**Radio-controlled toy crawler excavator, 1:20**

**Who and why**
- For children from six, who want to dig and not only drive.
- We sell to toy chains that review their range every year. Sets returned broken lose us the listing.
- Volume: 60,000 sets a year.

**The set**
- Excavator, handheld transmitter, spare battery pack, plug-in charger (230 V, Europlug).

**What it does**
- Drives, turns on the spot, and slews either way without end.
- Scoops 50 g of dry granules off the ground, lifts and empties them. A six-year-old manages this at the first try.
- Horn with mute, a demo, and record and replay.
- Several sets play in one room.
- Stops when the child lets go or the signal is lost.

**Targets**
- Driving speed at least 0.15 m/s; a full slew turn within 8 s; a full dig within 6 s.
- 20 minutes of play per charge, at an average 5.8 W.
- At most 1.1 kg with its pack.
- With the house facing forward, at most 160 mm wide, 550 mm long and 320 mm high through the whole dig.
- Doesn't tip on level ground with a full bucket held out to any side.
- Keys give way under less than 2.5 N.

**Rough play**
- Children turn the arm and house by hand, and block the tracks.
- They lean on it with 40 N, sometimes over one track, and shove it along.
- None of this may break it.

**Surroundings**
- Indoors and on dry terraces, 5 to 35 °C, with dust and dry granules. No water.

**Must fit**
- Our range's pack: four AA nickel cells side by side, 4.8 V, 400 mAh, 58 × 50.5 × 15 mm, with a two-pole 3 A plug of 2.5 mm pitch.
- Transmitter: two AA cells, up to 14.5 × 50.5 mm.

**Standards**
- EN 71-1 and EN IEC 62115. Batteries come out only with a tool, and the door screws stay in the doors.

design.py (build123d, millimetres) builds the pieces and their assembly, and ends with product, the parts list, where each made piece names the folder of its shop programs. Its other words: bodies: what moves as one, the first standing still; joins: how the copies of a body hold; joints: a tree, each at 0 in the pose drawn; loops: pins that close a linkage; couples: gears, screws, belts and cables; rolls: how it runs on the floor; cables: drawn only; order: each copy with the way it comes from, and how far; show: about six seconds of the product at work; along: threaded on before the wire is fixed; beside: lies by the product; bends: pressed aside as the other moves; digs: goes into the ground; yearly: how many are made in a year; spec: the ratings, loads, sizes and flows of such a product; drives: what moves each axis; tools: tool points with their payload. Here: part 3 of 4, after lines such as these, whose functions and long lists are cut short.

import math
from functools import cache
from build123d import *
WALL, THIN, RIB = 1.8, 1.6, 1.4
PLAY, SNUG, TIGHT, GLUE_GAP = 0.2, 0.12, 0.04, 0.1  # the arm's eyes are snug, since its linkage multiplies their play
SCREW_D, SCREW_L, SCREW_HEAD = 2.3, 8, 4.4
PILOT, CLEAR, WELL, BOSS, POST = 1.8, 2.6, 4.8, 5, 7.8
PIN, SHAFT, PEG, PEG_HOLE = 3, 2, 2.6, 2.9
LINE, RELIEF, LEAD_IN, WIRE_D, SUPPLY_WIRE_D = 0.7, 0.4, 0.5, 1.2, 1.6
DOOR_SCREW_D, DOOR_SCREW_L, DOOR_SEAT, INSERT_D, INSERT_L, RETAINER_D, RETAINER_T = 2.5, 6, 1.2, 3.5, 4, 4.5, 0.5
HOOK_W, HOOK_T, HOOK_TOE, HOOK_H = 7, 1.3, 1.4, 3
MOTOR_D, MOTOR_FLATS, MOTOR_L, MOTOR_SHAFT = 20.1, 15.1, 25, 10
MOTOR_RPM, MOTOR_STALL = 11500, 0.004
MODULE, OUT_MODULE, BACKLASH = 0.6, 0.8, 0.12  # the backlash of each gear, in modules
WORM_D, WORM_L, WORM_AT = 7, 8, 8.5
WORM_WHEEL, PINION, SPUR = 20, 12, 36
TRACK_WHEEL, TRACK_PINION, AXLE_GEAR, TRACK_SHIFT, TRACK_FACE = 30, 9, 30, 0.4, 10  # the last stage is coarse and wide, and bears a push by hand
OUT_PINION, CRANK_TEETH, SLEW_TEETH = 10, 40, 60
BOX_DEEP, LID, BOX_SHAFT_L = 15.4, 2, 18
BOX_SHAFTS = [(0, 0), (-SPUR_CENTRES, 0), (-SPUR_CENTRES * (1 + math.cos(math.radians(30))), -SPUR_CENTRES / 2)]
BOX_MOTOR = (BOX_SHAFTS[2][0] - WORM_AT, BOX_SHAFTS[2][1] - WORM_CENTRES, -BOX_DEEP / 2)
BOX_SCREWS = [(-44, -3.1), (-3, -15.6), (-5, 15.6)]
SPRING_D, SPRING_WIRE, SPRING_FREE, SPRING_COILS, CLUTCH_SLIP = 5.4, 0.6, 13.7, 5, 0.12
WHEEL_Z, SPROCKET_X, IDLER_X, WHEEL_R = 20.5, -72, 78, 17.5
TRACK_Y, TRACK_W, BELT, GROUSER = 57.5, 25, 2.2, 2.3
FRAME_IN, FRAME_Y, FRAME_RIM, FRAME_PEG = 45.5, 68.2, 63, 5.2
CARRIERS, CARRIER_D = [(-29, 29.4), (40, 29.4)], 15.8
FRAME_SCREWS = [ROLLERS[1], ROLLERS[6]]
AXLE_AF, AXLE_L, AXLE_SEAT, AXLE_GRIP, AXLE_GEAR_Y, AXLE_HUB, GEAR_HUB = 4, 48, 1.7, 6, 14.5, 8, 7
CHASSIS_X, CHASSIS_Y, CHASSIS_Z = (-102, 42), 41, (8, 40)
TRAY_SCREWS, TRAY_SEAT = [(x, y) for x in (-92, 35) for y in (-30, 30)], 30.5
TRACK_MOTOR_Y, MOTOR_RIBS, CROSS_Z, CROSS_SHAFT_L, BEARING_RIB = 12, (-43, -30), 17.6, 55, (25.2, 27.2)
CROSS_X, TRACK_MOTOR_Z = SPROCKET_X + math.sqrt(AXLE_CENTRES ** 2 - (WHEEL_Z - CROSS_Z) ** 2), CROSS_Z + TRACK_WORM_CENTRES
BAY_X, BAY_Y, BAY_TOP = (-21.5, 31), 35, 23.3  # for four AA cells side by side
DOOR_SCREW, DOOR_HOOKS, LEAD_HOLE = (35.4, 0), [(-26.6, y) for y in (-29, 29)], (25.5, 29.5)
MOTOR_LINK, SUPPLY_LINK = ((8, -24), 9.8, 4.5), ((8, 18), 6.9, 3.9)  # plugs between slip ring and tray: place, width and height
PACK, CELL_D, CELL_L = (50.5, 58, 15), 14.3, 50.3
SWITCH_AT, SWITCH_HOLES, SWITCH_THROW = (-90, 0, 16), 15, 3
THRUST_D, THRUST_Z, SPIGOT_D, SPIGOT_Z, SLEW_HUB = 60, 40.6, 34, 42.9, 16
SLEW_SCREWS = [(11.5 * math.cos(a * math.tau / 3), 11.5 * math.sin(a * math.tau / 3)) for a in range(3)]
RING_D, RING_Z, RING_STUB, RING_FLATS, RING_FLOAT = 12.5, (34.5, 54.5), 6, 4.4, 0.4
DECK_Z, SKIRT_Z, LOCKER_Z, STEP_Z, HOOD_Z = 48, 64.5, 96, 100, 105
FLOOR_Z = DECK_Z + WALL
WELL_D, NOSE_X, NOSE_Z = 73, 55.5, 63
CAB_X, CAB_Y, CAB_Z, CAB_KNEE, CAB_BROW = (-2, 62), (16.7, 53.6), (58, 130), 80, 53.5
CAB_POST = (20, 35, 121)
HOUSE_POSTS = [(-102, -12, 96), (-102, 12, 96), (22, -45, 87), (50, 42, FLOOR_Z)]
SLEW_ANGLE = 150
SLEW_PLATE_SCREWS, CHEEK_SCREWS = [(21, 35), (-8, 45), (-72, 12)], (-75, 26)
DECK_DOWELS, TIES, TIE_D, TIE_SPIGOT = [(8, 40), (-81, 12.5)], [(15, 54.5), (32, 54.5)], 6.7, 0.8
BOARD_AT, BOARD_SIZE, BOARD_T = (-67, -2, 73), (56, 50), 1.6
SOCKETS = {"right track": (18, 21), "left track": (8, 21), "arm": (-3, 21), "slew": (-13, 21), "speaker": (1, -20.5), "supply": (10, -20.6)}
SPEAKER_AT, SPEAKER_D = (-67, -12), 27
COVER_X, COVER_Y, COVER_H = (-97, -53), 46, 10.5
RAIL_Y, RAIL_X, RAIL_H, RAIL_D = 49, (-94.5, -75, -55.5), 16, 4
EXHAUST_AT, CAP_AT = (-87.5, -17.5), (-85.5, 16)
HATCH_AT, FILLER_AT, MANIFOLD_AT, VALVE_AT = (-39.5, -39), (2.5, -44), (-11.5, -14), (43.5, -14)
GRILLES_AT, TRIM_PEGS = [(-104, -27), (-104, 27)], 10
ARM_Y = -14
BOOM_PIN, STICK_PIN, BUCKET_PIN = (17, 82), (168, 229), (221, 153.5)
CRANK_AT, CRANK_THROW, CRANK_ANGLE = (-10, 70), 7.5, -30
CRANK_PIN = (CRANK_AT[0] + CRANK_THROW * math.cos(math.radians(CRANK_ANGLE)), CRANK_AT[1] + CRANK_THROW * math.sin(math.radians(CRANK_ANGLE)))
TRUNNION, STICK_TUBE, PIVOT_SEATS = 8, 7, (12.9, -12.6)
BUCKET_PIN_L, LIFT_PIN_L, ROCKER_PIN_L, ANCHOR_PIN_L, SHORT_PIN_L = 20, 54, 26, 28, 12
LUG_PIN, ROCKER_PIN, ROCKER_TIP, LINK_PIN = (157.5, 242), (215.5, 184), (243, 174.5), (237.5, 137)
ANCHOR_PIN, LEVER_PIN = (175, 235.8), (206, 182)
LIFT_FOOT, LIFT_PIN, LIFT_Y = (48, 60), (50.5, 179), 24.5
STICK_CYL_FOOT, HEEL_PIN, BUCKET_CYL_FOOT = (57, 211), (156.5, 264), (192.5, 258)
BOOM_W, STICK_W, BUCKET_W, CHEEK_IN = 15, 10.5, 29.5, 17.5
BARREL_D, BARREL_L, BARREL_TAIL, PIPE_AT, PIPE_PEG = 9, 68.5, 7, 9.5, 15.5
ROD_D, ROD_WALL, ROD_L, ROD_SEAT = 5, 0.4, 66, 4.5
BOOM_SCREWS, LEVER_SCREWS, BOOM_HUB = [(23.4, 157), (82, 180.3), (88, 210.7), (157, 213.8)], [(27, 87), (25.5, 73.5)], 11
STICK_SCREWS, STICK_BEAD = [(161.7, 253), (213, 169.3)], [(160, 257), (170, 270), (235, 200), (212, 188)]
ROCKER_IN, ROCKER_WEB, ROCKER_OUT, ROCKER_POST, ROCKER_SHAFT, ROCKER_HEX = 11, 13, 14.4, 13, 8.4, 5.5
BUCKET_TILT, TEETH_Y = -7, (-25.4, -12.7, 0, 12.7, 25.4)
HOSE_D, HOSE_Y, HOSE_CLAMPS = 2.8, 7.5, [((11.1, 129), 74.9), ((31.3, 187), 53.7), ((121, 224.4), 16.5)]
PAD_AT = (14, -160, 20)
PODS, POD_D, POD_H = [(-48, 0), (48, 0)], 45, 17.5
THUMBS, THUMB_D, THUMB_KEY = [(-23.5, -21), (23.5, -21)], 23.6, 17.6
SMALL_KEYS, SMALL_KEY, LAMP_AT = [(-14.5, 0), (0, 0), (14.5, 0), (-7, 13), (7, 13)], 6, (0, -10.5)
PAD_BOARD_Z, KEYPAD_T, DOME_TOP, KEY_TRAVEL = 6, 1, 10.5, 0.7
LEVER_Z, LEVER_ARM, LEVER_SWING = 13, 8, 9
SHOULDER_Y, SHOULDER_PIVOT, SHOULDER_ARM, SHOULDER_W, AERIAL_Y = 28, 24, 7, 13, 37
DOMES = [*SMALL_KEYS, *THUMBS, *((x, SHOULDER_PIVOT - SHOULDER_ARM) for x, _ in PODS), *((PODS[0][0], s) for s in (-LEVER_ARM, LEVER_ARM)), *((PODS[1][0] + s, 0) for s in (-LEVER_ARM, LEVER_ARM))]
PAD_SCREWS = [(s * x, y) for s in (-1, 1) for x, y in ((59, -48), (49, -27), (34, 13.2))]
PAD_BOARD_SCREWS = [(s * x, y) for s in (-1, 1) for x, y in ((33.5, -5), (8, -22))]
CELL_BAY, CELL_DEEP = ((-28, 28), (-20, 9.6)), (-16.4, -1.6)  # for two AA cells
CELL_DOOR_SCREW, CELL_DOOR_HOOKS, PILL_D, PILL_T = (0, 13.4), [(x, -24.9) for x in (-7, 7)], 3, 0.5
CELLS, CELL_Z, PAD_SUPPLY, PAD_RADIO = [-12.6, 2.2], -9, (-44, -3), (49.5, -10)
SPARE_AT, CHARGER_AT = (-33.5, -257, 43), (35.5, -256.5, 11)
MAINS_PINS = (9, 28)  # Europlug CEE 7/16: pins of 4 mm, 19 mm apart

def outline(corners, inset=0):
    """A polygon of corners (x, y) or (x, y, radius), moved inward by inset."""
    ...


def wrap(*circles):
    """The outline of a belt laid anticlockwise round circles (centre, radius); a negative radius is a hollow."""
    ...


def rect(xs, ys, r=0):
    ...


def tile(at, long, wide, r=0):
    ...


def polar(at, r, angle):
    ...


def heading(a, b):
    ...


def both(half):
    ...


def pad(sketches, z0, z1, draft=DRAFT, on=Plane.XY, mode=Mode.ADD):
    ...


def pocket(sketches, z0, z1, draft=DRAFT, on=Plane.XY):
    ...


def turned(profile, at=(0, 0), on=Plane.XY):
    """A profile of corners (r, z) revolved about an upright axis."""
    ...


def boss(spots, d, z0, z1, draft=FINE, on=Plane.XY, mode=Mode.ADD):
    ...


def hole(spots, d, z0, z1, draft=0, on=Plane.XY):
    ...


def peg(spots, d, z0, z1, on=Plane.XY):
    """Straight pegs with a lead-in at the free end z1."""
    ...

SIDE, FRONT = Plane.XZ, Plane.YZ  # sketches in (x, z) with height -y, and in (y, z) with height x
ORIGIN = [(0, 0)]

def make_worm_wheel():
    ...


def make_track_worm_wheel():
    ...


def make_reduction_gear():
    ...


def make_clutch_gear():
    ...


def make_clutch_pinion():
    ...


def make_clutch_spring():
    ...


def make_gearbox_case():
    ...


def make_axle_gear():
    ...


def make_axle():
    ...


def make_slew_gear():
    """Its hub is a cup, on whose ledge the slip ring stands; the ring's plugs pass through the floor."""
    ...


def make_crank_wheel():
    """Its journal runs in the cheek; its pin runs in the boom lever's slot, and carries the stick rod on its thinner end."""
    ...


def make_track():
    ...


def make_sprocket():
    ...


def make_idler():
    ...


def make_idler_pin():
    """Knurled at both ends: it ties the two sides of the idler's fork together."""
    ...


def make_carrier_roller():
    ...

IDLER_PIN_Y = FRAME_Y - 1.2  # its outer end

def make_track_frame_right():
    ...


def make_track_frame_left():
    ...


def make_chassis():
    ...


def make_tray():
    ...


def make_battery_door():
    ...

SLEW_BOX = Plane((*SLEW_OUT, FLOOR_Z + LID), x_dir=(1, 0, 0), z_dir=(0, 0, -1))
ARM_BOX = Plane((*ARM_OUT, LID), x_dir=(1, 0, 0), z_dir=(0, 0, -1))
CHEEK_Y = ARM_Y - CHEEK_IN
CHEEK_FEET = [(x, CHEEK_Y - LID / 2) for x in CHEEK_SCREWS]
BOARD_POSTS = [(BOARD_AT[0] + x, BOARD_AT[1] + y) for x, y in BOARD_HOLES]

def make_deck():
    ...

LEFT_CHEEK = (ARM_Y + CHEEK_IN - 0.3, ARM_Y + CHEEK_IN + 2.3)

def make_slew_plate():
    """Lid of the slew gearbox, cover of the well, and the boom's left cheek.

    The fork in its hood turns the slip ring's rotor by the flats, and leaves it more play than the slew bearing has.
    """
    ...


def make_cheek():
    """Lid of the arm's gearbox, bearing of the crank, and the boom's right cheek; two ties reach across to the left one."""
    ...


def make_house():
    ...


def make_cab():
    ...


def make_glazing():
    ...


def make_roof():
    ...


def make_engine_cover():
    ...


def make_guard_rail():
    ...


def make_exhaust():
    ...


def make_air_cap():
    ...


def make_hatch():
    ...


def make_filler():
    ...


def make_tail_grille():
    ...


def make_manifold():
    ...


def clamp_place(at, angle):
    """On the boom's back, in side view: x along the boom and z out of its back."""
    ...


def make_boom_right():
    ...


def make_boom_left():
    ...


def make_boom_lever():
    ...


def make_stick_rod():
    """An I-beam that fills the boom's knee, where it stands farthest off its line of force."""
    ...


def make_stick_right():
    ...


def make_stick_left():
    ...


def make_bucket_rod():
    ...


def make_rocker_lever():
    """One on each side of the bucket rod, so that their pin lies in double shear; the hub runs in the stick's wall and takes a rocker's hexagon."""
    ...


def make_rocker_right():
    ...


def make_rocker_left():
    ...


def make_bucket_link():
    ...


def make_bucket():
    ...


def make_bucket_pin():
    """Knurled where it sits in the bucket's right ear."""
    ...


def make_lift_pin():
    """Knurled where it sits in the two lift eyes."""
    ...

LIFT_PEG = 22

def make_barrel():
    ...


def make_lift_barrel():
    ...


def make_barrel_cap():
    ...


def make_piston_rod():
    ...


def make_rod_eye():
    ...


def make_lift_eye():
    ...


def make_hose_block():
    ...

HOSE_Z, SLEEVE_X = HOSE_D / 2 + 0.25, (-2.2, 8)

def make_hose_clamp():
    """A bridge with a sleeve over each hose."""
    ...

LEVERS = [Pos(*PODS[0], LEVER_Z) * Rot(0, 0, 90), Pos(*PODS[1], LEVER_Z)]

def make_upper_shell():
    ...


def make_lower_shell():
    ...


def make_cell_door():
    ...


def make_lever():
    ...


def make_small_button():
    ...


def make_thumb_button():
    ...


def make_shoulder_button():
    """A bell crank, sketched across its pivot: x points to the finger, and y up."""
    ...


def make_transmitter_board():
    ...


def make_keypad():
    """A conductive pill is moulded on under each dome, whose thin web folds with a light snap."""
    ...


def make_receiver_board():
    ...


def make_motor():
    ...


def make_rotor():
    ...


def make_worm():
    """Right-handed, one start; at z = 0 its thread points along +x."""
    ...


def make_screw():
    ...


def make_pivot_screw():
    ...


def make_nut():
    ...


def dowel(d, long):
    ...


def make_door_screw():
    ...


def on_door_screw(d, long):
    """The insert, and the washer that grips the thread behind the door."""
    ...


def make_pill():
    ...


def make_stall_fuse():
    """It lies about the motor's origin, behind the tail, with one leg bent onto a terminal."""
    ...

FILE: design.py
def link_plug(wide, high):
    with BuildPart() as plug:
        pad(rect((0, 11), both(wide / 2), 0.5), 0.85, high + 0.85, 0)
        pad(rect((3, 10), both(1.5)), high + 0.85, high + 2)
    return plug.part


def link_socket(wide, high):
    """It lies about the plug's origin; the slot takes the plug's latch, and only one way round."""
    with BuildPart() as socket:
        pad(rect((-8, 7), both(wide / 2 + 0.9), 0.6), 0, high + 1.7, 0)
        pocket(rect((0, 8), both(wide / 2 + 0.05)), 0.8, high + 0.9, 0)
        pocket(rect((2.95, 8), both(1.55)), high, high + 2)
    return socket.part


def make_slip_ring():
    with BuildPart() as stator:
        boss(ORIGIN, RING_D, *RING_Z, 0)
        hole(ORIGIN, RING_STUB + 0.1, RING_Z[0] + 2, RING_Z[1])
        hole(ORIGIN, 8.2, RING_Z[0] + 2, RING_Z[1] - 2)
    return stator.part


def make_slip_ring_rotor():
    with BuildPart() as rotor:
        boss(ORIGIN, 8, RING_Z[0] + 2.1, RING_Z[1] - 2.1, 0)
        peg(ORIGIN, RING_STUB, RING_Z[1] - 3, RING_Z[1] + 4)
        pocket([tile((x, 0), 2, RING_STUB) for x in both(RING_FLATS / 2 + 1)], RING_Z[1], RING_Z[1] + 4, 0)
    return rotor.part


def make_switch():
    with BuildPart() as switch:
        pad(tile((0, 0), 5.8, SWITCH_HOLES + 4.6, 1), 0, 0.5)
        pad(tile((0, 0), 5.8, 10.2), 0, 5, 0)
        pad([tile((x, y), 1.2, 0.5) for x in both(1.3) for y in (-3, 0, 3)], 5, 8, 0)
        pocket(tile((0, 0), 3.1, 3 + SWITCH_THROW), 0, 3, 0)
        hole([(0, y) for y in both(SWITCH_HOLES / 2)], CLEAR, 0, 0.5)
    return switch.part


def make_switch_knob():
    with BuildPart() as knob:
        pad(tile((0, 0), 3, 3), CHASSIS_Z[0] - 2 - SWITCH_AT[2], 2.95, 0)
    return knob.part


def make_pack():
    """Four cells of size AA side by side in a sleeve."""
    long, wide, high = PACK
    cells = [((wide - high) * (k / 3 - 0.5), high / 2) for k in range(4)]
    dips = [(a[0] + b[0]) / 2 for a, b in zip(cells, cells[1:])]
    dip = math.sqrt((high / 2 + 16.05) ** 2 - ((wide - high) / 6) ** 2)
    lower = [c for cell, y in zip(cells, dips) for c in ((cell, high / 2), ((y, high / 2 - dip), -16))]
    upper = [c for cell, y in zip(cells[::-1], dips[::-1]) for c in ((cell, high / 2), ((y, high / 2 + dip), -16))]
    with BuildPart() as pack:
        pad(wrap(*lower, *upper), *both(long / 2), 0, FRONT)
        fillet([e for e in pack.edges() if abs(abs(e.center().X) - long / 2) < 1e-6], 1.2)
    return pack.part


def make_plug():
    with BuildPart() as plug:
        pad(tile((0, 0), 15, 6.6, 0.6), 0, 5, 0)
        pad(tile((1, 0), 9, 3), 5, 7)
    return plug.part


def make_socket():
    """It lies about the plug's origin; the slot takes the plug's latch, and only one way round."""
    with BuildPart() as socket:
        pad(rect((-0.5, 17.5), both(4), 0.6), -0.8, 5.8, 0)
        pocket(tile((0, 0), 15.1, 6.7), -0.05, 5.05, 0)
        pocket(tile((1, 0), 9.1, 3.1), 5, 6, 0)
    return socket.part


def make_speaker():
    with BuildPart() as speaker:
        add(turned([(0, 1.5), (SPEAKER_D / 2 - 2, 0.4), (SPEAKER_D / 2 - 2, 0), (SPEAKER_D / 2, 0), (SPEAKER_D / 2, 2.6), (8, 4), (7, 4), (7, 6.5), (0, 6.5)]))
    return speaker.part


def make_charger():
    with BuildPart() as charger:
        add(Solid.make_box(52, 34, 37, Plane((-26, -17, 0))))
        fillet(charger.edges(), 4.5)
        pocket(rect((-20, 20), (-2, 40)).cut(rect(both(16.5), (0.5, 36.5), 4)).face(), -5.4, -4.6, 0, FRONT)
        pad(outline([(1, -14), (5.5, -21), (31.5, -21), (36, -14), (31.5, -7), (5.5, -7)]), 13, 38, 0, Plane.ZX)
        boss([(z, -14) for z in MAINS_PINS], 4, 38, 48, 0, Plane.ZX)
        pad(rect((11, 26), (12, 24), 3), 10, 28, 0)
        for k in range(4):
            boss([(9, 18.5)], 7 - 0.5 * k, 26 + 3 * k, 28 + 3 * k, 0, FRONT)
        boss([(9, 18.5)], 3.6, 24, 37, 0, FRONT)
    return charger.part


def make_charger_pin():
    with BuildPart() as pin:
        add(turned([(0, 0), (2, 0), (2, 9, 1.5), (0, 9)]))
    return pin.part


def make_cell():
    with BuildPart() as cell:
        add(turned([(0, 0), (6.75, 0), (CELL_D / 2, 0.5), (CELL_D / 2, 48.6), (6.75, 49.1), (2.55, 49.1), (2.55, CELL_L), (0, CELL_L)]))
    return cell.part


def contact(springs, studs):
    """A plate with a folded tab for each cell; x points into the bay."""
    ys, reach = [*springs, *studs], CELL_BAY[0][1] - 0.7 - CELL_L / 2
    with BuildPart() as plate:
        pad(rect((min(ys) - 5, max(ys) + 5), (-5, CELL_DEEP[1] - CELL_Z - 0.1), 1), -0.5, -0.1, 0, FRONT)
        pad([tile((0, y), 1.04, 3) for y in ys], 5, 2 - CELL_Z, 0)
        for y in springs:
            add(turned([(0, -0.1), (4, -0.1), (2.5, reach + 1.2), (0, reach + 1.2)], (y, 0), FRONT))
        for y in studs:
            add(turned([(0, -0.1), (3, -0.1), (2, reach - 1.2), (0, reach - 1.2)], (y, 0), FRONT))
    return plate.part


def make_lamp():
    with BuildPart() as lamp:
        add(turned([(0, 0), (1.9, 0), (1.9, 1), (1.5, 1), (1.5, 5.2, 1.45), (0, 5.2)]))
        pad([tile((x, 0), 0.5, 0.5) for x in both(1.25)], 0, -4, 0)
    return lamp.part


# Places

def side_view(at, y, angle=0, s=-1):
    """A place in side view, turned anticlockwise as seen from the right; the piece's z points to the right (-1) or left (1)."""
    return Pos(at[0], y, at[1]) * Rot(-90 * s, 0, 0) * Rot(0, 0, -s * angle)


def on_arm(at, toward=None, z=0):
    return side_view(at, ARM_Y - z, heading(at, toward) if toward else 0)


def meshed(angle, count, toward, mate):
    """The turn of a gear of mate teeth that lies toward that way from a gear of count teeth, turned by angle."""
    return toward + 180 - (0.5 - (toward - angle) * count / 360 % 1) * 360 / mate


def worm_on(motor, count, wheel_angle):
    """The worm of a wheel of count teeth, one of which is turned by wheel_angle from the mesh."""
    return motor * Pos(0, 0, WORM_AT) * Rot(0, 0, 180 - count * wheel_angle)


def gearbox(box, out):
    """The places of a gearbox's pieces, with its output pinion turned by out."""
    middle = meshed(out, SPUR, 180, PINION)
    first = meshed(middle, SPUR, heading(*BOX_SHAFTS[1:]), PINION)
    motor = box * Plane(BOX_MOTOR, x_dir=(0, 1, 0), z_dir=(1, 0, 0)).location
    return {"case": box, "clutch": box * Rot(0, 0, out), "spring": box * Pos(0, 0, -BOX_DEEP), "motor": motor, "worm": worm_on(motor, WORM_WHEEL, first + 90),
            "reduction": box * Pos(*BOX_SHAFTS[1]) * Rot(0, 0, middle), "wheel": box * Pos(*BOX_SHAFTS[2], BOX_MOTOR[2]) * Rot(0, 0, first)}


def track_drive(s):
    """The places of the right (-1) or left (1) track's drive."""
    first = meshed(0, AXLE_GEAR, heading(SPROCKET, CROSS), TRACK_PINION)
    motor = Plane((CROSS_X + WORM_AT, s * TRACK_MOTOR_Y, TRACK_MOTOR_Z), x_dir=(0, 0, -1), z_dir=(-1, 0, 0)).location
    return {"motor": motor * Rot(0, 0, 90), "worm": worm_on(motor, TRACK_WHEEL, first - 90), "wheel": side_view(CROSS, s * TRACK_MOTOR_Y, first, -s),
            "axle": side_view(SPROCKET, s * AXLE_GEAR_Y, 0, s)}


SIDES, SPROCKET, IDLER, CROSS = (-1, 1), (SPROCKET_X, WHEEL_Z), (IDLER_X, WHEEL_Z), (CROSS_X, CROSS_Z)
UP, CHEEK, HANDSET = Rot(180, 0, 0), side_view((0, 0), CHEEK_Y), Pos(PAD_AT)
BOXES = [gearbox(SLEW_BOX.location, -meshed(0, SLEW_TEETH, SLEW_ANGLE, OUT_PINION)), gearbox(CHEEK * ARM_BOX.location, -meshed(CRANK_ANGLE, CRANK_TEETH, 180, OUT_PINION))]
DRIVES = [*map(track_drive, SIDES), *BOXES]
LIFTS = [side_view(LIFT_FOOT, ARM_Y + s * LIFT_Y, heading(LIFT_FOOT, LIFT_PIN), 1) for s in SIDES]

BARRELS = [on_arm(STICK_CYL_FOOT, HEEL_PIN), on_arm(BUCKET_CYL_FOOT, ROCKER_TIP)]
LIFT_EYES = [side_view(LIFT_PIN, ARM_Y + s * LIFT_Y, heading(LIFT_PIN, LIFT_FOOT), s) for s in SIDES]
ROD_EYES = [on_arm(HEEL_PIN, STICK_CYL_FOOT), on_arm(ROCKER_TIP, BUCKET_CYL_FOOT)]
BLOCKS = [at * Plane.ZX.location * Pos(0, x, PIPE_PEG - 3) for at, x in zip(LIFTS + BARRELS, (LIFT_PEG, LIFT_PEG, 0, 0))]
CLAMPS = [on_arm((0, 0)) * clamp_place(*clamp).location for clamp in HOSE_CLAMPS]
SPARE, CHARGER = (Pos(x, y) * Rot(0, 0, turn) for x, y, turn in (SPARE_AT, CHARGER_AT))
PACK_AT, PLUG_AT = (sum(BAY_X) / 2, PACK[1] / 2 - BAY_Y + 0.4, CHASSIS_Z[0]), (BAY_X[0] + 20, LEAD_HOLE[1], CHASSIS_Z[0] + 2.8)
SPARE_PLUG = Pos(-55, -312) * Rot(0, 0, -90)
SHOULDERS = [HANDSET * Pos(x, SHOULDER_PIVOT) * FRONT.location for x, _ in PODS]
MOTOR_PLUG, SUPPLY_PLUG = (Pos(*at, BAY_TOP + THIN) for at, _, _ in (MOTOR_LINK, SUPPLY_LINK))
DOORS = [Pos(*DOOR_SCREW, CHASSIS_Z[0]) * UP, HANDSET * Pos(*CELL_DOOR_SCREW, CELL_DEEP[0]) * UP]
CONTACT_X = CELL_BAY[0][1] - 0.7
SCREWS = {
    "slew box": [BOXES[0]["case"] * Pos(*at, LID) for at in BOX_SCREWS],
    "arm box": [BOXES[1]["case"] * Pos(*at, LID) for at in BOX_SCREWS],
    "ties": [side_view(at, LEFT_CHEEK[1] - 0.03, 0, 1) for at in TIES],
    "deck": [Pos(*at, DECK_Z) * UP for at in SLEW_PLATE_SCREWS + CHEEK_FEET],
    "board": [Pos(*at, BOARD_AT[2] + BOARD_T) for at in BOARD_POSTS],
    "cab": [Pos(*CAB_POST[:2], CAB_POST[2] - WALL) * UP],
    "house": [Pos(x, y, z - WALL) * UP for x, y, z in HOUSE_POSTS],
    "lever": [on_arm(at, z=BOOM_W) for at in LEVER_SCREWS],
    "boom": [on_arm(at, z=3) for at in BOOM_SCREWS],
    "stick": [on_arm(at, z=3) for at in STICK_SCREWS],
    "rocker": [on_arm(ROCKER_PIN, ROCKER_TIP, ROCKER_WEB) * Pos(ROCKER_POST, 0)],
    "slew gear": [Pos(*at, SPIGOT_Z - WALL) * UP for at in SLEW_SCREWS],
    "switch": [Pos(SWITCH_AT) * Pos(0, y, 0.5) for y in both(SWITCH_HOLES / 2)],
    "tray": [Pos(*at, TRAY_SEAT - WALL) * UP for at in TRAY_SCREWS],
    "right frame": [side_view(at, -FRAME_IN - 9 - WALL) for at in FRAME_SCREWS],
    "left frame": [side_view(at, FRAME_IN + 9 + WALL, 0, 1) for at in FRAME_SCREWS],
    "keypad": [HANDSET * Pos(*at, PAD_BOARD_Z - BOARD_T) * UP for at in PAD_BOARD_SCREWS],
    "shells": [HANDSET * Pos(*at, -WALL) * UP for at in PAD_SCREWS],
}

if __name__ == "__main__":
    track, sprocket, idler, roller, axle, axle_gear = make_track(), make_sprocket(), make_idler(), make_carrier_roller(), make_axle(), make_axle_gear()
    motor, rotor, worm, worm_wheel, reduction_gear = make_motor(), make_rotor(), make_worm(), make_worm_wheel(), make_reduction_gear()
    case, clutch_gear, clutch_pinion, spring, shaft = make_gearbox_case(), make_clutch_gear(), make_clutch_pinion(), make_clutch_spring(), dowel(SHAFT, BOX_SHAFT_L)
    rail, grille, manifold, block, clamp = make_guard_rail(), make_tail_grille(), make_manifold(), make_hose_block(), make_hose_clamp()
    top_barrel, lift_barrel, cap, rod, rod_eye, lift_eye = make_barrel(), make_lift_barrel(), make_barrel_cap(), make_piston_rod(), make_rod_eye(), make_lift_eye()
    lever, small_button, thumb_button, shoulder_button = make_lever(), make_small_button(), make_thumb_button(), make_shoulder_button()
    screw, bucket_pin, pack, plug, cell, charger_pin = make_screw(), make_bucket_pin(), make_pack(), make_plug(), make_cell(), make_charger_pin()
    track_wheel, stall_fuse, idler_pin, rocker_lever, short_pin, pill = make_track_worm_wheel(), make_stall_fuse(), make_idler_pin(), make_rocker_lever(), dowel(PIN, SHORT_PIN_L), make_pill()
    door_screw, insert, retainer = make_door_screw(), on_door_screw(INSERT_D, INSERT_L), on_door_screw(RETAINER_D, RETAINER_T)
    assembly = Compound(children=[
        Pos() * make_chassis(),  # Chassis-1
        Pos() * make_tray(),  # Tray-1
        Pos(0, 0, CHASSIS_Z[0]) * make_battery_door(),  # Battery door-1
        side_view((0, 0), -FRAME_Y) * make_track_frame_right(),  # Right track frame-1
        side_view((0, 0), FRAME_Y) * make_track_frame_left(),  # Left track frame-1
        *[side_view(SPROCKET, s * TRACK_Y) * track for s in SIDES],  # Track
        *[side_view(SPROCKET, s * TRACK_Y, 180, s) * sprocket for s in SIDES],  # Sprocket
        *[side_view(IDLER, s * TRACK_Y, 0, s) * idler for s in SIDES],  # Idler
        *[side_view(IDLER, s * IDLER_PIN_Y, 0, -s) * idler_pin for s in SIDES],  # Idler pin
        *[side_view(at, s * TRACK_Y, 0, s) * roller for s in SIDES for at in CARRIERS],  # Carrier roller
        *[drive["axle"] * Pos(0, 0, AXLE_SEAT) * axle for drive in DRIVES[:2]],  # Axle
        *[drive["axle"] * axle_gear for drive in DRIVES[:2]],  # Axle gear
        side_view(CROSS, CROSS_SHAFT_L / 2) * dowel(SHAFT, CROSS_SHAFT_L),  # Cross shaft-1
        *[drive["motor"] * motor for drive in DRIVES],  # Motor
        *[drive["motor"] * rotor for drive in DRIVES],  # Motor rotor
        *[drive["worm"] * worm for drive in DRIVES],  # Worm
        *[drive["motor"] * stall_fuse for drive in DRIVES[:2]],  # Stall fuse
        *[drive["wheel"] * track_wheel for drive in DRIVES[:2]],  # Track worm wheel
        *[box["wheel"] * worm_wheel for box in BOXES],  # Worm wheel
        *[box["case"] * case for box in BOXES],  # Gearbox case
        *[box["case"] * Pos(*at, -BOX_DEEP - THIN) * shaft for box in BOXES for at in BOX_SHAFTS],  # Gear shaft
        *[box["reduction"] * reduction_gear for box in BOXES],  # Reduction gear
        *[box["clutch"] * clutch_gear for box in BOXES],  # Clutch gear
        *[box["clutch"] * clutch_pinion for box in BOXES],  # Clutch pinion
        *[box["spring"] * spring for box in BOXES],  # Clutch spring
        Pos(0, 0, SPIGOT_Z) * make_slew_gear(),  # Slew gear-1
        Pos() * make_slip_ring(),  # Slip ring-1
        Pos() * make_slip_ring_rotor(),  # Slip ring rotor-1
        MOTOR_PLUG * link_plug(*MOTOR_LINK[1:]),  # Motor plug-1
        MOTOR_PLUG * link_socket(*MOTOR_LINK[1:]),  # Motor socket-1
        SUPPLY_PLUG * link_plug(*SUPPLY_LINK[1:]),  # Supply plug-1
        SUPPLY_PLUG * link_socket(*SUPPLY_LINK[1:]),  # Supply socket-1
        Pos(SWITCH_AT) * make_switch(),  # Power switch-1
        Pos(SWITCH_AT) * Pos(0, SWITCH_THROW / 2) * make_switch_knob(),  # Switch knob-1
        *[place * pack for place in (Pos(PACK_AT), SPARE)],  # Battery pack
        *[place * plug for place in (Pos(PLUG_AT), SPARE_PLUG)],  # Battery plug
        Pos(PLUG_AT) * make_socket(),  # Battery socket-1
        Pos() * make_deck(),  # Deck-1
        Pos() * make_slew_plate(),  # Slew plate-1
        CHEEK * make_cheek(),  # Boom cheek-1
        Pos(BOARD_AT) * make_receiver_board(),  # Receiver board-1
        Pos(*SPEAKER_AT, FLOOR_Z) * make_speaker(),  # Speaker-1
        Pos() * make_house(),  # House-1
        Pos() * make_cab(),  # Cab-1
        Pos() * make_glazing(),  # Glazing-1
        Pos(0, 0, CAB_Z[1]) * make_roof(),  # Cab roof-1
        Pos(0, 0, HOOD_Z) * make_engine_cover(),  # Engine cover-1
        *[side_view((RAIL_X[1], HOOD_Z), y) * rail for y in both(RAIL_Y)],  # Guard rail
        Pos(*EXHAUST_AT, HOOD_Z + COVER_H) * Rot(90, 0, 0) * make_exhaust(),  # Exhaust-1
        Pos(*CAP_AT, HOOD_Z + COVER_H) * make_air_cap(),  # Air cap-1
        Pos(*HATCH_AT, HOOD_Z) * make_hatch(),  # Hatch-1
        Pos(*FILLER_AT, LOCKER_Z) * Rot(0, 0, 90) * make_filler(),  # Filler-1
        *[Pos(*at, HOOD_Z) * grille for at in GRILLES_AT],  # Tail grille
        *[place * manifold for place in (Pos(*MANIFOLD_AT, STEP_Z), Pos(*VALVE_AT, NOSE_Z - 3))],  # Hose manifold
        side_view(CRANK_AT, CHEEK_Y + 5.5, CRANK_ANGLE) * make_crank_wheel(),  # Crank wheel-1
        on_arm(BOOM_PIN) * make_boom_right(),  # Right boom half-1
        on_arm(BOOM_PIN) * make_boom_left(),  # Left boom half-1
        on_arm(BOOM_PIN) * make_boom_lever(),  # Boom lever-1
        on_arm(CRANK_PIN) * make_stick_rod(),  # Stick rod-1
        on_arm(STICK_PIN, z=PIVOT_SEATS[0]) * make_pivot_screw(),  # Pivot screw-1
        on_arm(STICK_PIN, z=PIVOT_SEATS[1]) * Rot(0, 0, 10) * UP * make_nut(),  # Pivot nut-1
        on_arm(ANCHOR_PIN, z=-ANCHOR_PIN_L / 2) * dowel(PIN, ANCHOR_PIN_L),  # Anchor pin-1
        on_arm(STICK_PIN) * make_stick_right(),  # Right stick half-1
        on_arm(STICK_PIN) * make_stick_left(),  # Left stick half-1
        on_arm(LUG_PIN, z=-SHORT_PIN_L / 2) * short_pin,  # Lug pin-1
        on_arm(ANCHOR_PIN, LEVER_PIN) * make_bucket_rod(),  # Bucket rod-1
        *[side_view(ROCKER_PIN, ARM_Y, heading(ROCKER_PIN, LEVER_PIN), s) * rocker_lever for s in SIDES],  # Rocker lever
        on_arm(LEVER_PIN, z=-SHORT_PIN_L / 2) * short_pin,  # Lever pin-1
        on_arm(ROCKER_PIN, ROCKER_TIP) * make_rocker_right(),  # Right rocker-1
        on_arm(ROCKER_PIN, ROCKER_TIP) * make_rocker_left(),  # Left rocker-1
        on_arm(ROCKER_TIP, z=-ROCKER_PIN_L / 2) * dowel(PIN, ROCKER_PIN_L),  # Rocker pin-1
        on_arm(ROCKER_TIP, LINK_PIN) * Rot(90, 0, 0) * make_bucket_link(),  # Bucket link-1
        on_arm(BUCKET_PIN) * Rot(0, 0, BUCKET_TILT) * make_bucket(),  # Bucket-1
        *[on_arm(at, z=-BUCKET_PIN_L / 2) * bucket_pin for at in (BUCKET_PIN, LINK_PIN)],  # Bucket pin
        on_arm(LIFT_PIN, z=-LIFT_PIN_L / 2) * make_lift_pin(),  # Lift pin-1
        *[place * lift_barrel for place in LIFTS],  # Lift barrel
        *[place * top_barrel for place in BARRELS],  # Barrel
        *[place * Pos(-BARREL_TAIL, 0) * Rot(0, -90, 0) * cap for place in LIFTS + BARRELS],  # Barrel cap
        *[place * lift_eye for place in LIFT_EYES],  # Lift eye
        *[place * rod_eye for place in ROD_EYES],  # Rod eye
        *[place * Pos(ROD_SEAT, 0) * Rot(0, 90, 0) * rod for place in LIFT_EYES + ROD_EYES],  # Piston rod
        *[place * block for place in BLOCKS],  # Hose block
        *[place * clamp for place in CLAMPS],  # Hose clamp
        HANDSET * make_upper_shell(),  # Upper shell-1
        HANDSET * make_lower_shell(),  # Lower shell-1
        HANDSET * Pos(0, 0, CELL_DEEP[0]) * make_cell_door(),  # Cell door-1
        HANDSET * Pos(0, 0, PAD_BOARD_Z) * make_keypad(),  # Keypad-1
        *[HANDSET * Pos(*at, PAD_BOARD_Z + KEY_TRAVEL) * pill for at in DOMES],  # Contact pill
        HANDSET * Pos(0, 0, PAD_BOARD_Z - BOARD_T) * make_transmitter_board(),  # Transmitter board-1
        HANDSET * Pos(*LAMP_AT, PAD_BOARD_Z + 4) * make_lamp(),  # Lamp-1
        *[HANDSET * place * lever for place in LEVERS],  # Control lever
        *[HANDSET * Pos(*at, DOME_TOP) * small_button for at in SMALL_KEYS],  # Small button
        *[HANDSET * Pos(*at, DOME_TOP) * thumb_button for at in THUMBS],  # Thumb button
        *[place * shoulder_button for place in SHOULDERS],  # Shoulder button
        *[HANDSET * Pos(-s * (CELL_L / 2 - 1.2), y, CELL_Z) * Rot(0, 90 * s, 0) * cell for s, y in zip(SIDES, CELLS)],  # Cell
        HANDSET * Pos(CONTACT_X, 0, CELL_Z) * Rot(0, 0, 180) * contact([-CELLS[0]], [-CELLS[1]]),  # Bridge contact-1
        HANDSET * Pos(-CONTACT_X, CELLS[1], CELL_Z) * contact([0], []),  # Spring contact-1
        HANDSET * Pos(-CONTACT_X, CELLS[0], CELL_Z) * contact([], [0]),  # Stud contact-1
        CHARGER * make_charger(),  # Charger-1
        *[CHARGER * Pos(-14, 48, z) * Rot(-90, 0, 0) * charger_pin for z in MAINS_PINS],  # Mains pin
        *[place * Pos(0, 0, -RETAINER_T) * insert for place in DOORS],  # Insert
        *[place * retainer for place in DOORS],  # Retaining washer
        *[place * Pos(0, 0, DOOR_SEAT) * door_screw for place in DOORS],  # Door screw
        *[place * screw for group in SCREWS.values() for place in group],  # Screw
    ])


def made(material, finish, *names, **more):
    return {name: {"folder": name.lower().replace(" ", "_"), "material": material, "finish": finish, **more} for name in names}


def bought(name, finish, material, grams):
    return {"bought": name, "finish": finish, "material": material, "grams": grams}


def copies(name, *numbers):
    return [f"{name}-{n}" for n in numbers]


def screws(*groups):
    listed = [group for group, places in SCREWS.items() for _ in places]
    return [f"Screw-{n}" for n, group in enumerate(listed, 1) if group in groups]


def spot(place, *local):
    return [round(v, 4) for v in (place * Pos(*local)).position]


def way(place, *local):
    return [round(v, 6) for v in (place * Pos(*local)).position - place.position]


def hinge(name, on, place, moves=None, **more):
    """A hinge about the z of a place."""
    return {"name": name, "type": "hinge", "on": on, "moves": moves or name, "at": spot(place), "axis": way(place, 0, 0, 1), **more}


def pinned(first, second, at, z=0):
    return {"between": [first, second], "at": spot(on_arm(at, z=z)), "axis": [0, -1, 0]}


def geared(follows, drive, ratio, *between):
    return {"follows": follows, "drive": drive, "ratio": ratio, "between": list(between)}


def put(names, toward, travel):
    return {"put": [names] if isinstance(names, str) else names, "from": list(toward), "travel": travel}


def group(name, first, *steps):
    return {"group": name, "steps": [{"put": [first] if isinstance(first, str) else first}, *steps]}


YELLOW, BLACK, WHITE = "#f2a10c plastic", "#141414 plastic", "#f0eee6 plastic"
MOTOR = f"brushed DC motor size 130, 4.8 V, {MOTOR_RPM} rpm, 4 mN m at stall, suppressed by 100 nF and two chokes"
SLIP_RING, SWITCH = "capsule slip ring 12.5 mm, 12 ways of 2 A, with flats on its rotor", "slide switch, two poles of 3 A, with ears 15 mm apart and a knob of 10 mm"
MOTOR_PAIR, SUPPLY_PAIR = "latching plug and socket 2 mm, four poles, 2 A", "latching plug and socket 3 mm, two poles, 5 A"
PLUG = "latching plug and socket SM 2.5 mm, two poles, 3 A"
CHARGER_NAME = "plug-in charger 230 V to 4.8 V 100 mA, with Europlug CEE 7/16"
ABOVE, BELOW, RIGHT, LEFT = (0, 0, 1), (0, 0, -1), (0, -1, 0), (0, 1, 0)
AXES, CYLINDERS = ["right track", "left track", "slew", "arm"], ["right lift", "left lift", "stick", "bucket"]
EYES, TUBES = copies("Lift eye", 1, 2) + copies("Rod eye", 1, 2), copies("Lift barrel", 1, 2) + copies("Barrel", 1, 2)
TRACK_RATIO = TRACK_WHEEL * AXLE_GEAR / TRACK_PINION
BOX_RATIO = WORM_WHEEL * (SPUR / PINION) ** 2
RATIOS = [TRACK_RATIO, TRACK_RATIO, BOX_RATIO * SLEW_TEETH / OUT_PINION, BOX_RATIO * CRANK_TEETH / OUT_PINION]
WORM_YIELD, SPUR_YIELD = 0.4, 0.92  # a greased acetal worm on a nylon wheel
PEAKS = [MOTOR_STALL * TRACK_RATIO * WORM_YIELD * SPUR_YIELD] * 2 + [CLUTCH_SLIP * count / OUT_PINION * SPUR_YIELD for count in (SLEW_TEETH, CRANK_TEETH)]  # the clutches slip before their motors stall, and so do the tracks on the floor
TRIM = ["Engine cover-1", *copies("Guard rail", 1, 2), "Hatch-1", "Filler-1", *copies("Tail grille", 1, 2), "Hose manifold-1"]
KEYS = copies("Small button", 1, 2, 3, 4, 5) + copies("Thumb button", 1, 2)
CONTROLS = dict(zip(["drive lever", "steering lever", "horn button", "mute button", "slew left button", "demo button", "slew right button", "record button", "replay button", "lower button", "raise button"],
                    [*copies("Control lever", 1, 2), *copies("Shoulder button", 1, 2), *KEYS]))
WORM_WHEELS, PILLS = copies("Track worm wheel", 1, 2) + copies("Worm wheel", 1, 2), copies("Contact pill", *range(1, len(DOMES) + 1))
CONTACTS = ["Bridge contact-1", "Spring contact-1", "Stud contact-1"]


def motor_steps(n):
    along = lambda s: way(DRIVES[n - 1]["motor"], 0, 0, s)
    return group(f"motor {n}", [f"Motor-{n}", f"Motor rotor-{n}"], put(f"Worm-{n}", along(1), 12), *[put(f"Stall fuse-{n}", along(-1), 8)] * (n <= 2))


def gearbox_steps(n, lid):
    out = way(BOXES[n - 1]["case"], 0, 0, 1)
    gears = [f"Reduction gear-{n}", f"Worm wheel-{n}", f"@motor {n + 2}", f"Clutch spring-{n}", f"Clutch gear-{n}", f"Clutch pinion-{n}"]
    return [f"Gearbox case-{n}", put(copies("Gear shaft", 3 * n - 2, 3 * n - 1, 3 * n), out, 25), motor_steps(n + 2),
            *(put(gear, out, 25) for gear in gears), put(lid, out, 25), put(screws(f"{AXES[n + 1]} box"), out, 12)]


def cylinder_steps(n):
    place = (LIFTS + BARRELS)[n - 1]
    return group(f"{CYLINDERS[n - 1]} cylinder", TUBES[n - 1], put(f"Barrel cap-{n}", way(place, -1, 0, 0), 6), put(f"Hose block-{n}", way(place, 0, 1, 0), 6),
                 put(f"Piston rod-{n}", way(place, 1, 0, 0), 60), put(EYES[n - 1], way(place, 1, 0, 0), 15))


def track_steps(n):
    out, side = (RIGHT, LEFT)[n - 1], ("right", "left")[n - 1]
    inward = (0, -out[1], 0)
    return [group(f"{side} frame", f"{side.title()} track frame-1", put(f"Idler pin-{n}", inward, 10), put([f"Idler-{n}", *copies("Carrier roller", 2 * n - 1, 2 * n)], inward, 25)),
            put(f"@{side} frame", out, 30), put(screws(f"{side} frame"), out, 25), {"put": [f"Track-{n}"], "in_place": "wound"}]  # the track is stretched over the wheels


def door_steps(n, name, hook):
    """The door is hooked in aslant and swung shut; its screw then threads through the washer, which keeps it in the door ever after."""
    swing = {"at": spot(hook), "axis": way(hook, 0, -1, 0), "angle": 1.5}
    return [group(name.lower(), f"{name}-1", put(f"Retaining washer-{n}", ABOVE, 5)),
            {"put": [f"@{name.lower()}"], "turn": swing, "path": [way(hook, -HOOK_TOE - PLAY, 0, 0), [0, 0, -10]]}, put(f"Door screw-{n}", BELOW, 12)]


def cable(d, finish, body, *stops):
    """A lead through points; a body's name among them holds for the points that follow."""
    points = []
    for stop in stops:
        if isinstance(stop, str):
            body = stop
        else:
            points.append((body, Vector(*stop)))
    line = [p for _, p in points]
    ways = [((b - p).normalized() if b != p else Vector()) + ((p - a).normalized() if a != p else Vector()) for a, p, b in zip(line[:1] + line, line, line[1:] + line[-1:])]
    return {"d": d, "finish": finish, "through": [[on, [round(v, 2) for v in p], [round(v, 3) for v in w.normalized()]] for (on, p), w in zip(points, ways)]}


def terminal(n, s):
    return [spot(DRIVES[n]["motor"], 5 * s, 5.5, -MOTOR_L - z) for z in (2.4, 5)]


def socket(name, s):
    pitch, high = (2, 15) if name == "supply" else (1, 8)
    return [spot(Pos(BOARD_AT), SOCKETS[name][0] + s * pitch, SOCKETS[name][1], BOARD_T + z) for z in (high, 0)]


def ring_end(k, z, out):
    return [(*polar((0, 0), 1.6, 60 * k), z + step) for step in (0, out)]


def track_leads(n, s, wire):
    """From the slip ring round a service loop to the motor plug, and from its socket to a track motor: the red one by the stall fuse."""
    k = 2 * n + (s < 0)
    y, z = 2 * k - 3, 27.5 + 1.4 * k
    pole = lambda *xs: [spot(MOTOR_PLUG, x, y, 3.1) for x in xs]
    end = [spot(DRIVES[n]["motor"], 0, 6, -MOTOR_L - z) for z in (4.3, 7)] if s > 0 else terminal(n, s)
    across = [(-9, -16 + y, 30 + k), (-11.5, 2 + s, 31 + k)] if n else [(-9, MOTOR_LINK[0][1] + y + 3, 30 + k)]
    return [wire("chassis", *ring_end(3 + k, RING_Z[0], -3.5), (-4 + 2 * k, -7, 27.5), (3 + k, -13, z), (16, -11, z), (29, -10, z), (34 - k, -17, z), (30 - k, -23 + y / 2, 28.5), *pole(15, 11)),
            wire("chassis", *pole(-8, -12), *across, *end[::-1])]


def in_clamp(n, s):
    return [spot(CLAMPS[n], x, s * HOSE_Y, HOSE_Z) for x in (SLEEVE_X[0] - 2, SLEEVE_X[1] + 1)]


def beside_arm(points, y):
    return [(x, ARM_Y + y, z) for x, z in points]


def wiring(s):
    """The red (1) or black (-1) wire of each pair."""
    colour = "red plastic" if s > 0 else "black plastic"
    wire, supply = (lambda *stops, d=d: cable(d, colour, *stops) for d in (WIRE_D, SUPPLY_WIRE_D))
    half, (hole_x, hole_y), lift = s * 0.7, LEAD_HOLE, BOARD_AT[2] + 13
    tab = spot(HANDSET, -CONTACT_X, CELLS[s < 0], 1.9)
    to_board = lambda k, name, y, up: ("house", *ring_end(k, RING_Z[1] + 4, 3), (-5 + half, y, 67), (-15, y, 80 + s), (-36, (y + BOARD_AT[1] + SOCKETS[name][1]) / 2, lift + up + s), *socket(name, s))
    plug = lambda x, y, z: spot(Pos(PLUG_AT), x, y, 2.5 + z)
    link = lambda *xs: [spot(SUPPLY_PLUG, x, -1.5 * s, 2.8) for x in xs]
    from_plug = [plug(17.5, -s, 0), plug(22, -s, 0.5), (hole_x + 2 * s, hole_y, 19), (hole_x, hole_y + s, 27)]
    leads = [
        wire("chassis", (-15.5 + half, PACK_AT[1] + PACK[1] / 2, 15.5 + half), (-12.5, 26, 19 + half), (-4.5, 26.4, 21 + half), (2.5, 26.4, 21 + half), (6, 29.4, 21 + half), (2.5, 32.4, 21 + half),
             (-1.5, 32.6, 21 + half), (-13.5, 32.5, 21 + half), (-19, 31 + half, 17), (-14.5, hole_y - s, 13.5), plug(-7.5, -s, 0)),
        *track_leads(0, s, wire), *track_leads(1, s, wire),
        supply("chassis", *ring_end(1.5 - s / 2, RING_Z[0], -3.5), (2 * s, 6.5, 27.5), (8, 9.5, 29 + s), (18, 7, 29 + s), (31, 6, 29 + s), (36, 12, 29 + s), (31, 18 - 1.5 * s, 28), *link(15, 11)),
        wire(*to_board(3.5 - s / 2, "right track", -4, 3)), wire(*to_board(5.5 - s / 2, "left track", -2.5, 3)), supply(*to_board(1.5 - s / 2, "supply", -6, 8)),
        wire("house", *terminal(2, s), (-95, 28 + s, 62), (-93, 27 + s, 76), (-87, 22 + s, lift), *socket("slew", s)),
        wire("house", *terminal(3, s), (-100, -29, 87 + 2 * s), (-92, -20 + s, lift + 3), (-74 + s, 10, lift + 3), *socket("arm", s)),
        wire("house", (SPEAKER_AT[0] + 2 * s, SPEAKER_AT[1] - 9.5, FLOOR_Z + 3.6), (SPEAKER_AT[0] + 2 * s, -25, 60), (SPEAKER_AT[0] + s, -29.3, 70), (SPEAKER_AT[0] + s, -29, 78), (SPEAKER_AT[0] + s, -25, lift - 1), *socket("speaker", s)),
        wire("chassis", tab, (tab[0] - 5, tab[1], tab[2] - 1), spot(HANDSET, PAD_SUPPLY[0] + 5, PAD_SUPPLY[1], -7 + s), spot(HANDSET, PAD_SUPPLY[0], PAD_SUPPLY[1] + s, -3), spot(HANDSET, PAD_SUPPLY[0], PAD_SUPPLY[1] + s, PAD_BOARD_Z - BOARD_T)),
        wire("chassis", spot(SPARE, -PACK[0] / 2, PACK[1] / 2 - 5 + half, 8), (-74 - half, -256, 6), (-72, -263 - half, 2), (-63, -272 - half, 1), (-56 - half, -286, 1), (-55 - s, -298, 2), spot(SPARE_PLUG, -7.5, -s, 2.5)),
    ]
    if s < 0:
        return [*leads, supply("chassis", *from_plug, (19, 28, 32), (2, 29, 29), (-7, 27, 28), (-9, 22, 27.7), *link(-12, -8))]
    pin = lambda y: [spot(Pos(SWITCH_AT), 0, y, z) for z in (8, 11)]
    return [*leads, supply("chassis", *from_plug, (19, 32, 32), (-30, 31, 32), (-72, 32.5, 32), (-84, 27.5, 33.5), (-89, 14, 33), *pin(3)[::-1]),
            supply("chassis", *pin(0), (-86, 4, 34), (-84, 16, 35.5), (-81, 28.5, 35.5), (-72, 30.5, 35), (-28, 27.5, 33), (-15, 25, 30), (-11, 18, 28), *link(-12, -8))]


def hoses(s):
    """The dummy hoses on the right (-1) or left (1); their loops give the slack for the arm's whole cycle."""
    hose = lambda *stops: cable(HOSE_D, "black rubber", *stops)
    y, lift = s * HOSE_Y, BLOCKS[s > 0]
    return [
        hose("house", *((MANIFOLD_AT[0] + dx, ARM_Y + s * out, STEP_Z + up) for dx, out, up in ((0, 13, 2), (-1, 23, 3), (-1, 28.5, 10.5), (3, 23, 19), (11, 11, 21))), "boom", *in_clamp(0, s), *beside_arm([(17.5, 161)], y), *in_clamp(1, s),
             *beside_arm([(37.5, 207)], y * 0.7), "stick barrel", *(spot(BLOCKS[2], 2.6 * s, x, 1.5) for x in (-9, -4.5))),
        hose("boom", *beside_arm([(72, 210.9), (78, 213.9)], y), *in_clamp(2, s), *beside_arm([(137, 235)], y * 1.2), "stick", *beside_arm([(146, 255), (152, 269), (172, 276), (190, 273)], y * 1.2),
             "bucket barrel", *(spot(BLOCKS[3], 2.6 * s, x, 1.5) for x in (-8, -4.5))),
        hose(f"{CYLINDERS[s > 0]} barrel", *(spot(lift, 0, x, 1.5) for x in (-4.5, -8)), "house", (69, ARM_Y + s * 21, 64), (63, ARM_Y + s * 12, 62), (51, ARM_Y + y, 69), (VALVE_AT[0], ARM_Y + y, NOSE_Z + 1.5)),
    ]


CORD = [(37, 9, 18.5), (42, 7, 16), (38, 2, 12), (30, 6, 28), (26, 9, 38), (14, 8, 39), (12, -12, 38.6), (10, -19.5, 34), (6, -21, 24), (-4, -24, 4), (-22, -21, 3), (-29, -12, 18), (-27, 8, 36), (-13, 34, 38.5), (-4, 34, 30), (-2, 22, 24),
        (3, 29, 35), (9, 14, 41.5), (7, -14, 40), (4, -20, 35), (-2, -20, 22), (-10, -22, 6), (-2, -19.5, 14), (0, -19.5, 32), (2, -13, 38.6), (1, 12, 38.6), (1, 18, 35.5), (1, 18.6, 28)]

product = {
    "name": "Radio-controlled toy crawler excavator 1:20",
    "yearly": 60000,
    "pieces": {
        **made("ABS", YELLOW, "Chassis", "Tray", "Battery door", "Right track frame", "Left track frame", "Deck", "Slew plate", "Boom cheek", "House", "Cab", "Cab roof",
               "Right boom half", "Left boom half", "Right stick half", "Left stick half", "Lift barrel", "Barrel", "Barrel cap", "Upper shell", "Lower shell", "Cell door", "Thumb button"),
        **made("ABS", BLACK, "Sprocket", "Idler", "Carrier roller", "Gearbox case", "Engine cover", "Guard rail", "Air cap", "Hatch", "Filler", "Tail grille", "Hose manifold",
               "Bucket link", "Bucket", "Lift eye", "Rod eye", "Hose block", "Hose clamp", "Control lever", "Shoulder button"),
        **made("ABS", "#b9bcc0 paint", "Exhaust"),
        **made("ABS", WHITE, "Small button"),
        **made("PS", "#15181c plastic", "Glazing"),
        **made("acetal (POM)", WHITE, "Reduction gear", "Clutch gear", "Axle gear", "Slew gear", "Crank wheel", "Boom lever"),
        **made("PA6", WHITE, "Track worm wheel", "Worm wheel", "Clutch pinion"),
        **made("PA6-GF30", BLACK, "Stick rod", "Bucket rod", "Rocker lever", "Right rocker", "Left rocker"),
        **made("rubber NR", "black rubber", "Track"),
        **made("silicone", "#c9cbc8 plastic", "Keypad"),
        **made("spring steel", "steel", "Clutch spring"),
        **made("free-cutting steel 11SMnPb30", "steel", "Axle"),
        **made("cold-heading steel C10C", "zinc steel", "Bucket pin", "Lift pin", "Idler pin"),
        **made("stainless steel 304", "stainless steel", "Piston rod"),
        **made("FR4", "green", "Receiver board", "Transmitter board"),
        "Screw": {"bought": f"TAPPING {SCREW_D}x{SCREW_L}"},
        "Pivot screw": {"bought": "ISO7045 M3x30"},
        "Pivot nut": {"bought": "ISO10511 M3"},
        "Gear shaft": {"bought": f"ISO2338 {SHAFT}x{BOX_SHAFT_L}"},
        "Cross shaft": {"bought": f"ISO2338 {SHAFT}x{CROSS_SHAFT_L}"},
        "Rocker pin": {"bought": f"ISO2338 {PIN}x{ROCKER_PIN_L}"},
        "Anchor pin": {"bought": f"ISO2338 {PIN}x{ANCHOR_PIN_L}"},
        "Lever pin": {"bought": f"ISO2338 {PIN}x{SHORT_PIN_L}"},
        "Lug pin": {"bought": f"ISO2338 {PIN}x{SHORT_PIN_L}"},
        "Door screw": {"bought": f"ISO7045 M{DOOR_SCREW_D}x{DOOR_SCREW_L}"},
        "Insert": {"bought": f"INSERT M{DOOR_SCREW_D}x{INSERT_L}"},
        "Retaining washer": bought(f"nylon retaining washer that makes an M{DOOR_SCREW_D} screw captive", WHITE, "PA6", 0.01),
        "Contact pill": bought("conductive keypad pill 3 x 0.5, carbon-filled silicone", "black rubber", "silicone", 0.005),
        "Stall fuse": bought("resettable fuse (PTC) 16 V, holds 0.5 A, trips at 1 A", "#d9a521 plastic", "PA6", 0.2),
        "Cell": {"bought": "CELL AA"},
        "Lamp": {"bought": "LED 3", "finish": "#8c1014 plastic"},
        "Motor": bought(MOTOR, "zinc steel", "steel", 11),
        "Motor rotor": bought(MOTOR, "steel", "steel", 6),

        "Worm": bought(f"worm module {MODULE}, one start, for a shaft of 2 mm", WHITE, "acetal (POM)", 0.4),
        "Slip ring": bought(SLIP_RING, BLACK, "ABS", 4),
        "Slip ring rotor": bought(SLIP_RING, BLACK, "ABS", 2),
        "Motor plug": bought(MOTOR_PAIR, WHITE, "PA6", 0.4),
        "Motor socket": bought(MOTOR_PAIR, WHITE, "PA6", 0.7),
        "Supply plug": bought(SUPPLY_PAIR, BLACK, "PA6", 0.5),
        "Supply socket": bought(SUPPLY_PAIR, BLACK, "PA6", 0.8),
        "Power switch": bought(SWITCH, "zinc steel", "steel", 1.2),
        "Switch knob": bought(SWITCH, BLACK, "PA6", 0.2),
        "Battery pack": bought("NiMH battery pack 4.8 V 0.4 Ah, four cells of size AA and a resettable fuse", "#e2c20a plastic", "PVC", 80),
        "Battery plug": bought(PLUG, BLACK, "PA6", 0.6),
        "Battery socket": bought(PLUG, BLACK, "PA6", 0.8),
        "Speaker": bought("loudspeaker 27 mm, 32 ohm 0.25 W", BLACK, "ABS", 5),
        "Bridge contact": bought("AA cell contact, spring and stud", "nickel", "spring steel", 1),
        "Spring contact": bought("AA cell contact, spring", "nickel", "spring steel", 0.6),
        "Stud contact": bought("AA cell contact, stud", "nickel", "spring steel", 0.4),
        "Charger": bought(CHARGER_NAME, BLACK, "ABS", 126),
        "Mains pin": bought(CHARGER_NAME, "nickel", "brass C360", 0.9),
    },
    "bodies": {
        "chassis": ["Chassis-1"],
        **{f"{axis} rotor": [f"Motor rotor-{n}", f"Worm-{n}"] for n, axis in enumerate(AXES, 1)},
        **{f"{axis} worm wheel": [wheel] for axis, wheel in zip(AXES, WORM_WHEELS)},
        **{axis: [f"Sprocket-{n}", f"Axle-{n}", f"Axle gear-{n}"] for n, axis in enumerate(AXES[:2], 1)},
        **{f"{axis} idler": [f"Idler-{n}"] for n, axis in enumerate(AXES[:2], 1)},
        **{f"carrier roller {n}": [f"Carrier roller-{n}"] for n in range(1, 5)},
        **{f"{axis} reduction": [f"Reduction gear-{n}"] for n, axis in enumerate(AXES[2:], 1)},
        **{f"{axis} clutch": [f"Clutch gear-{n}", f"Clutch pinion-{n}", f"Clutch spring-{n}"] for n, axis in enumerate(AXES[2:], 1)},  # one body until the dogs slip
        "switch knob": ["Switch knob-1"],
        "house": ["Deck-1", "Slew plate-1", "Boom cheek-1", "Receiver board-1", "Speaker-1", "House-1", "Cab-1", "Glazing-1", "Cab roof-1", "Exhaust-1", "Air cap-1", *TRIM, "Hose manifold-2",
                  "Slip ring rotor-1", *copies("Motor", 3, 4), *copies("Gearbox case", 1, 2), *copies("Gear shaft", *range(1, 7)), *screws("slew box", "arm box", "ties", "deck", "board", "cab", "house")],
        "crank": ["Crank wheel-1"],
        "boom": ["Right boom half-1", "Left boom half-1", "Boom lever-1", "Pivot screw-1", "Pivot nut-1", "Anchor pin-1", *copies("Hose clamp", 1, 2, 3), *screws("lever", "boom")],
        "stick rod": ["Stick rod-1"],
        "stick": ["Right stick half-1", "Left stick half-1", "Lug pin-1", *screws("stick")],
        "bucket rod": ["Bucket rod-1"],
        "rocker": ["Right rocker-1", "Left rocker-1", *copies("Rocker lever", 1, 2), "Lever pin-1", "Rocker pin-1", *screws("rocker")],
        "bucket link": ["Bucket link-1"],
        "bucket": ["Bucket-1", *copies("Bucket pin", 1, 2)],
        **{f"{name} barrel": [TUBES[n - 1], f"Barrel cap-{n}", f"Hose block-{n}"] for n, name in enumerate(CYLINDERS, 1)},
        "lift pistons": [*EYES[:2], *copies("Piston rod", 1, 2), "Lift pin-1"],
        **{f"{CYLINDERS[n - 1]} piston": [EYES[n - 1], f"Piston rod-{n}"] for n in (3, 4)},
        **{name: [copy] for name, copy in CONTROLS.items()},
    },
    "joins": [
        *([f"Worm-{n}", f"Motor rotor-{n}", "press"] for n in range(1, 5)),
        *([f"{name}-{n}", f"Axle-{n}", "press"] for name in ("Sprocket", "Axle gear") for n in (1, 2)),
        *([f"Gear shaft-{n}", f"Gearbox case-{(n + 2) // 3}", "press"] for n in range(1, 7)),
        ["Slip ring-1", "Slew gear-1", "press"], ["Speaker-1", "Deck-1", "glue"], ["Hose manifold-2", "Deck-1", "glue"],
        *([name, "House-1", "glue"] for name in TRIM),
        ["Exhaust-1", "Engine cover-1", "glue"], ["Air cap-1", "Engine cover-1", "glue"], ["Cab roof-1", "Cab-1", "glue"],
        *([f"Idler pin-{n}", side, "press"] for n, frame in enumerate(("Right track frame-1", "Left track frame-1"), 1) for side in (frame, "Chassis-1")),
        *([f"Stall fuse-{n}", f"Motor-{n}", "solder"] for n in (1, 2)),
        ["Motor socket-1", "Tray-1", "glue"], ["Supply socket-1", "Tray-1", "glue"],
        ["Insert-1", "Tray-1", "press"], ["Insert-2", "Lower shell-1", "press"],
        *(["Keypad-1", pill, "overmould"] for pill in PILLS),
        *([name, "Bucket-1", "press"] for name in copies("Bucket pin", 1, 2)),
        *(["Lift pin-1", name, "press"] for name in EYES[:2]),
        *([f"Piston rod-{n}", eye, "glue"] for n, eye in enumerate(EYES, 1)),
        *([f"{name}-{n}", tube, "glue"] for name in ("Barrel cap", "Hose block") for n, tube in enumerate(TUBES, 1)),
        *([f"Hose clamp-{n}", "Right boom half-1", "glue"] for n in (1, 2, 3)),  # each peg lies in the seam and is cemented to one half only, so that the boom still opens
        *([name, "Lower shell-1", "press"] for name in CONTACTS),  # their tabs are pushed through slots and then folded over
        ["Lamp-1", "Transmitter board-1", "solder"],
    ],
    "joints": [
        *(hinge(axis, "chassis", side_view(SPROCKET, s * TRACK_Y, 0, 1)) for s, axis in zip(SIDES, AXES)),
        *(hinge(f"{axis} idler", "chassis", side_view(IDLER, s * TRACK_Y, 0, 1)) for s, axis in zip(SIDES, AXES)),
        *(hinge(f"{axis} worm wheel", "chassis", side_view(CROSS, s * TRACK_MOTOR_Y, 0, 1)) for s, axis in zip(SIDES, AXES)),
        *(hinge(f"carrier roller {2 * i + k}", "chassis", side_view(at, s * TRACK_Y)) for i, s in enumerate(SIDES) for k, at in enumerate(CARRIERS, 1)),
        {"name": "power", "type": "slide", "on": "chassis", "moves": "switch knob", "at": list(SWITCH_AT), "axis": [0, 1, 0], "range": [-SWITCH_THROW, 0]},
        hinge("slew", "chassis", Pos(0, 0, THRUST_Z), "house"),
        *(hinge(f"{axis} rotor", on, drive["worm"]) for axis, drive, on in zip(AXES, DRIVES, ("chassis", "chassis", "house", "house"))),
        *(hinge(f"{axis} {name}", "house", box[key]) for axis, box in zip(AXES[2:], BOXES) for name, key in (("worm wheel", "wheel"), ("reduction", "reduction"), ("clutch", "clutch"))),
        hinge("arm", "house", side_view(CRANK_AT, CHEEK_Y, 0, 1), "crank"),
        hinge("boom", "house", on_arm(BOOM_PIN), range=[-28.5, 1.2]),
        hinge("stick", "boom", on_arm(STICK_PIN), range=[-13.5, 39.6]),
        hinge("bucket", "stick", on_arm(BUCKET_PIN), range=[-25, 52]),
        hinge("rocker", "stick", on_arm(ROCKER_PIN), range=[-14.2, 39.7]),
        hinge("stick rod", "crank", on_arm(CRANK_PIN)),
        hinge("bucket rod", "boom", on_arm(ANCHOR_PIN)),
        hinge("bucket link", "rocker", on_arm(ROCKER_TIP)),
        *(hinge(f"{name} barrel", on, place) for name, on, place in zip(CYLINDERS, ("house", "house", "boom", "stick"), LIFTS + BARRELS)),
        *({"name": moves, "type": "slide", "on": f"{name} barrel", "moves": moves, "at": spot(place, BARREL_L, 0, 0), "axis": way(place, 1, 0, 0), "range": travel}
          for name, moves, place, travel in (("right lift", "lift pistons", LIFTS[0], [-17.3, 0.7]), ("stick", "stick piston", BARRELS[0], [-24.5, 8.3]), ("bucket", "bucket piston", BARRELS[1], [-16.4, 4.1]))),
        *(hinge(name, "chassis", HANDSET * place * Rot(90, 0, 0), range=list(both(LEVER_SWING))) for name, place in zip(CONTROLS, LEVERS)),
        *(hinge(name, "chassis", place, range=[0, round(math.degrees(KEY_TRAVEL / SHOULDER_ARM), 1)]) for name, place in zip(list(CONTROLS)[2:], SHOULDERS)),
        *({"name": name, "type": "slide", "on": "chassis", "moves": name, "at": spot(HANDSET, *at, DOME_TOP), "axis": [0, 0, -1], "range": [0, KEY_TRAVEL]} for name, at in zip(list(CONTROLS)[4:], DOMES)),
    ],
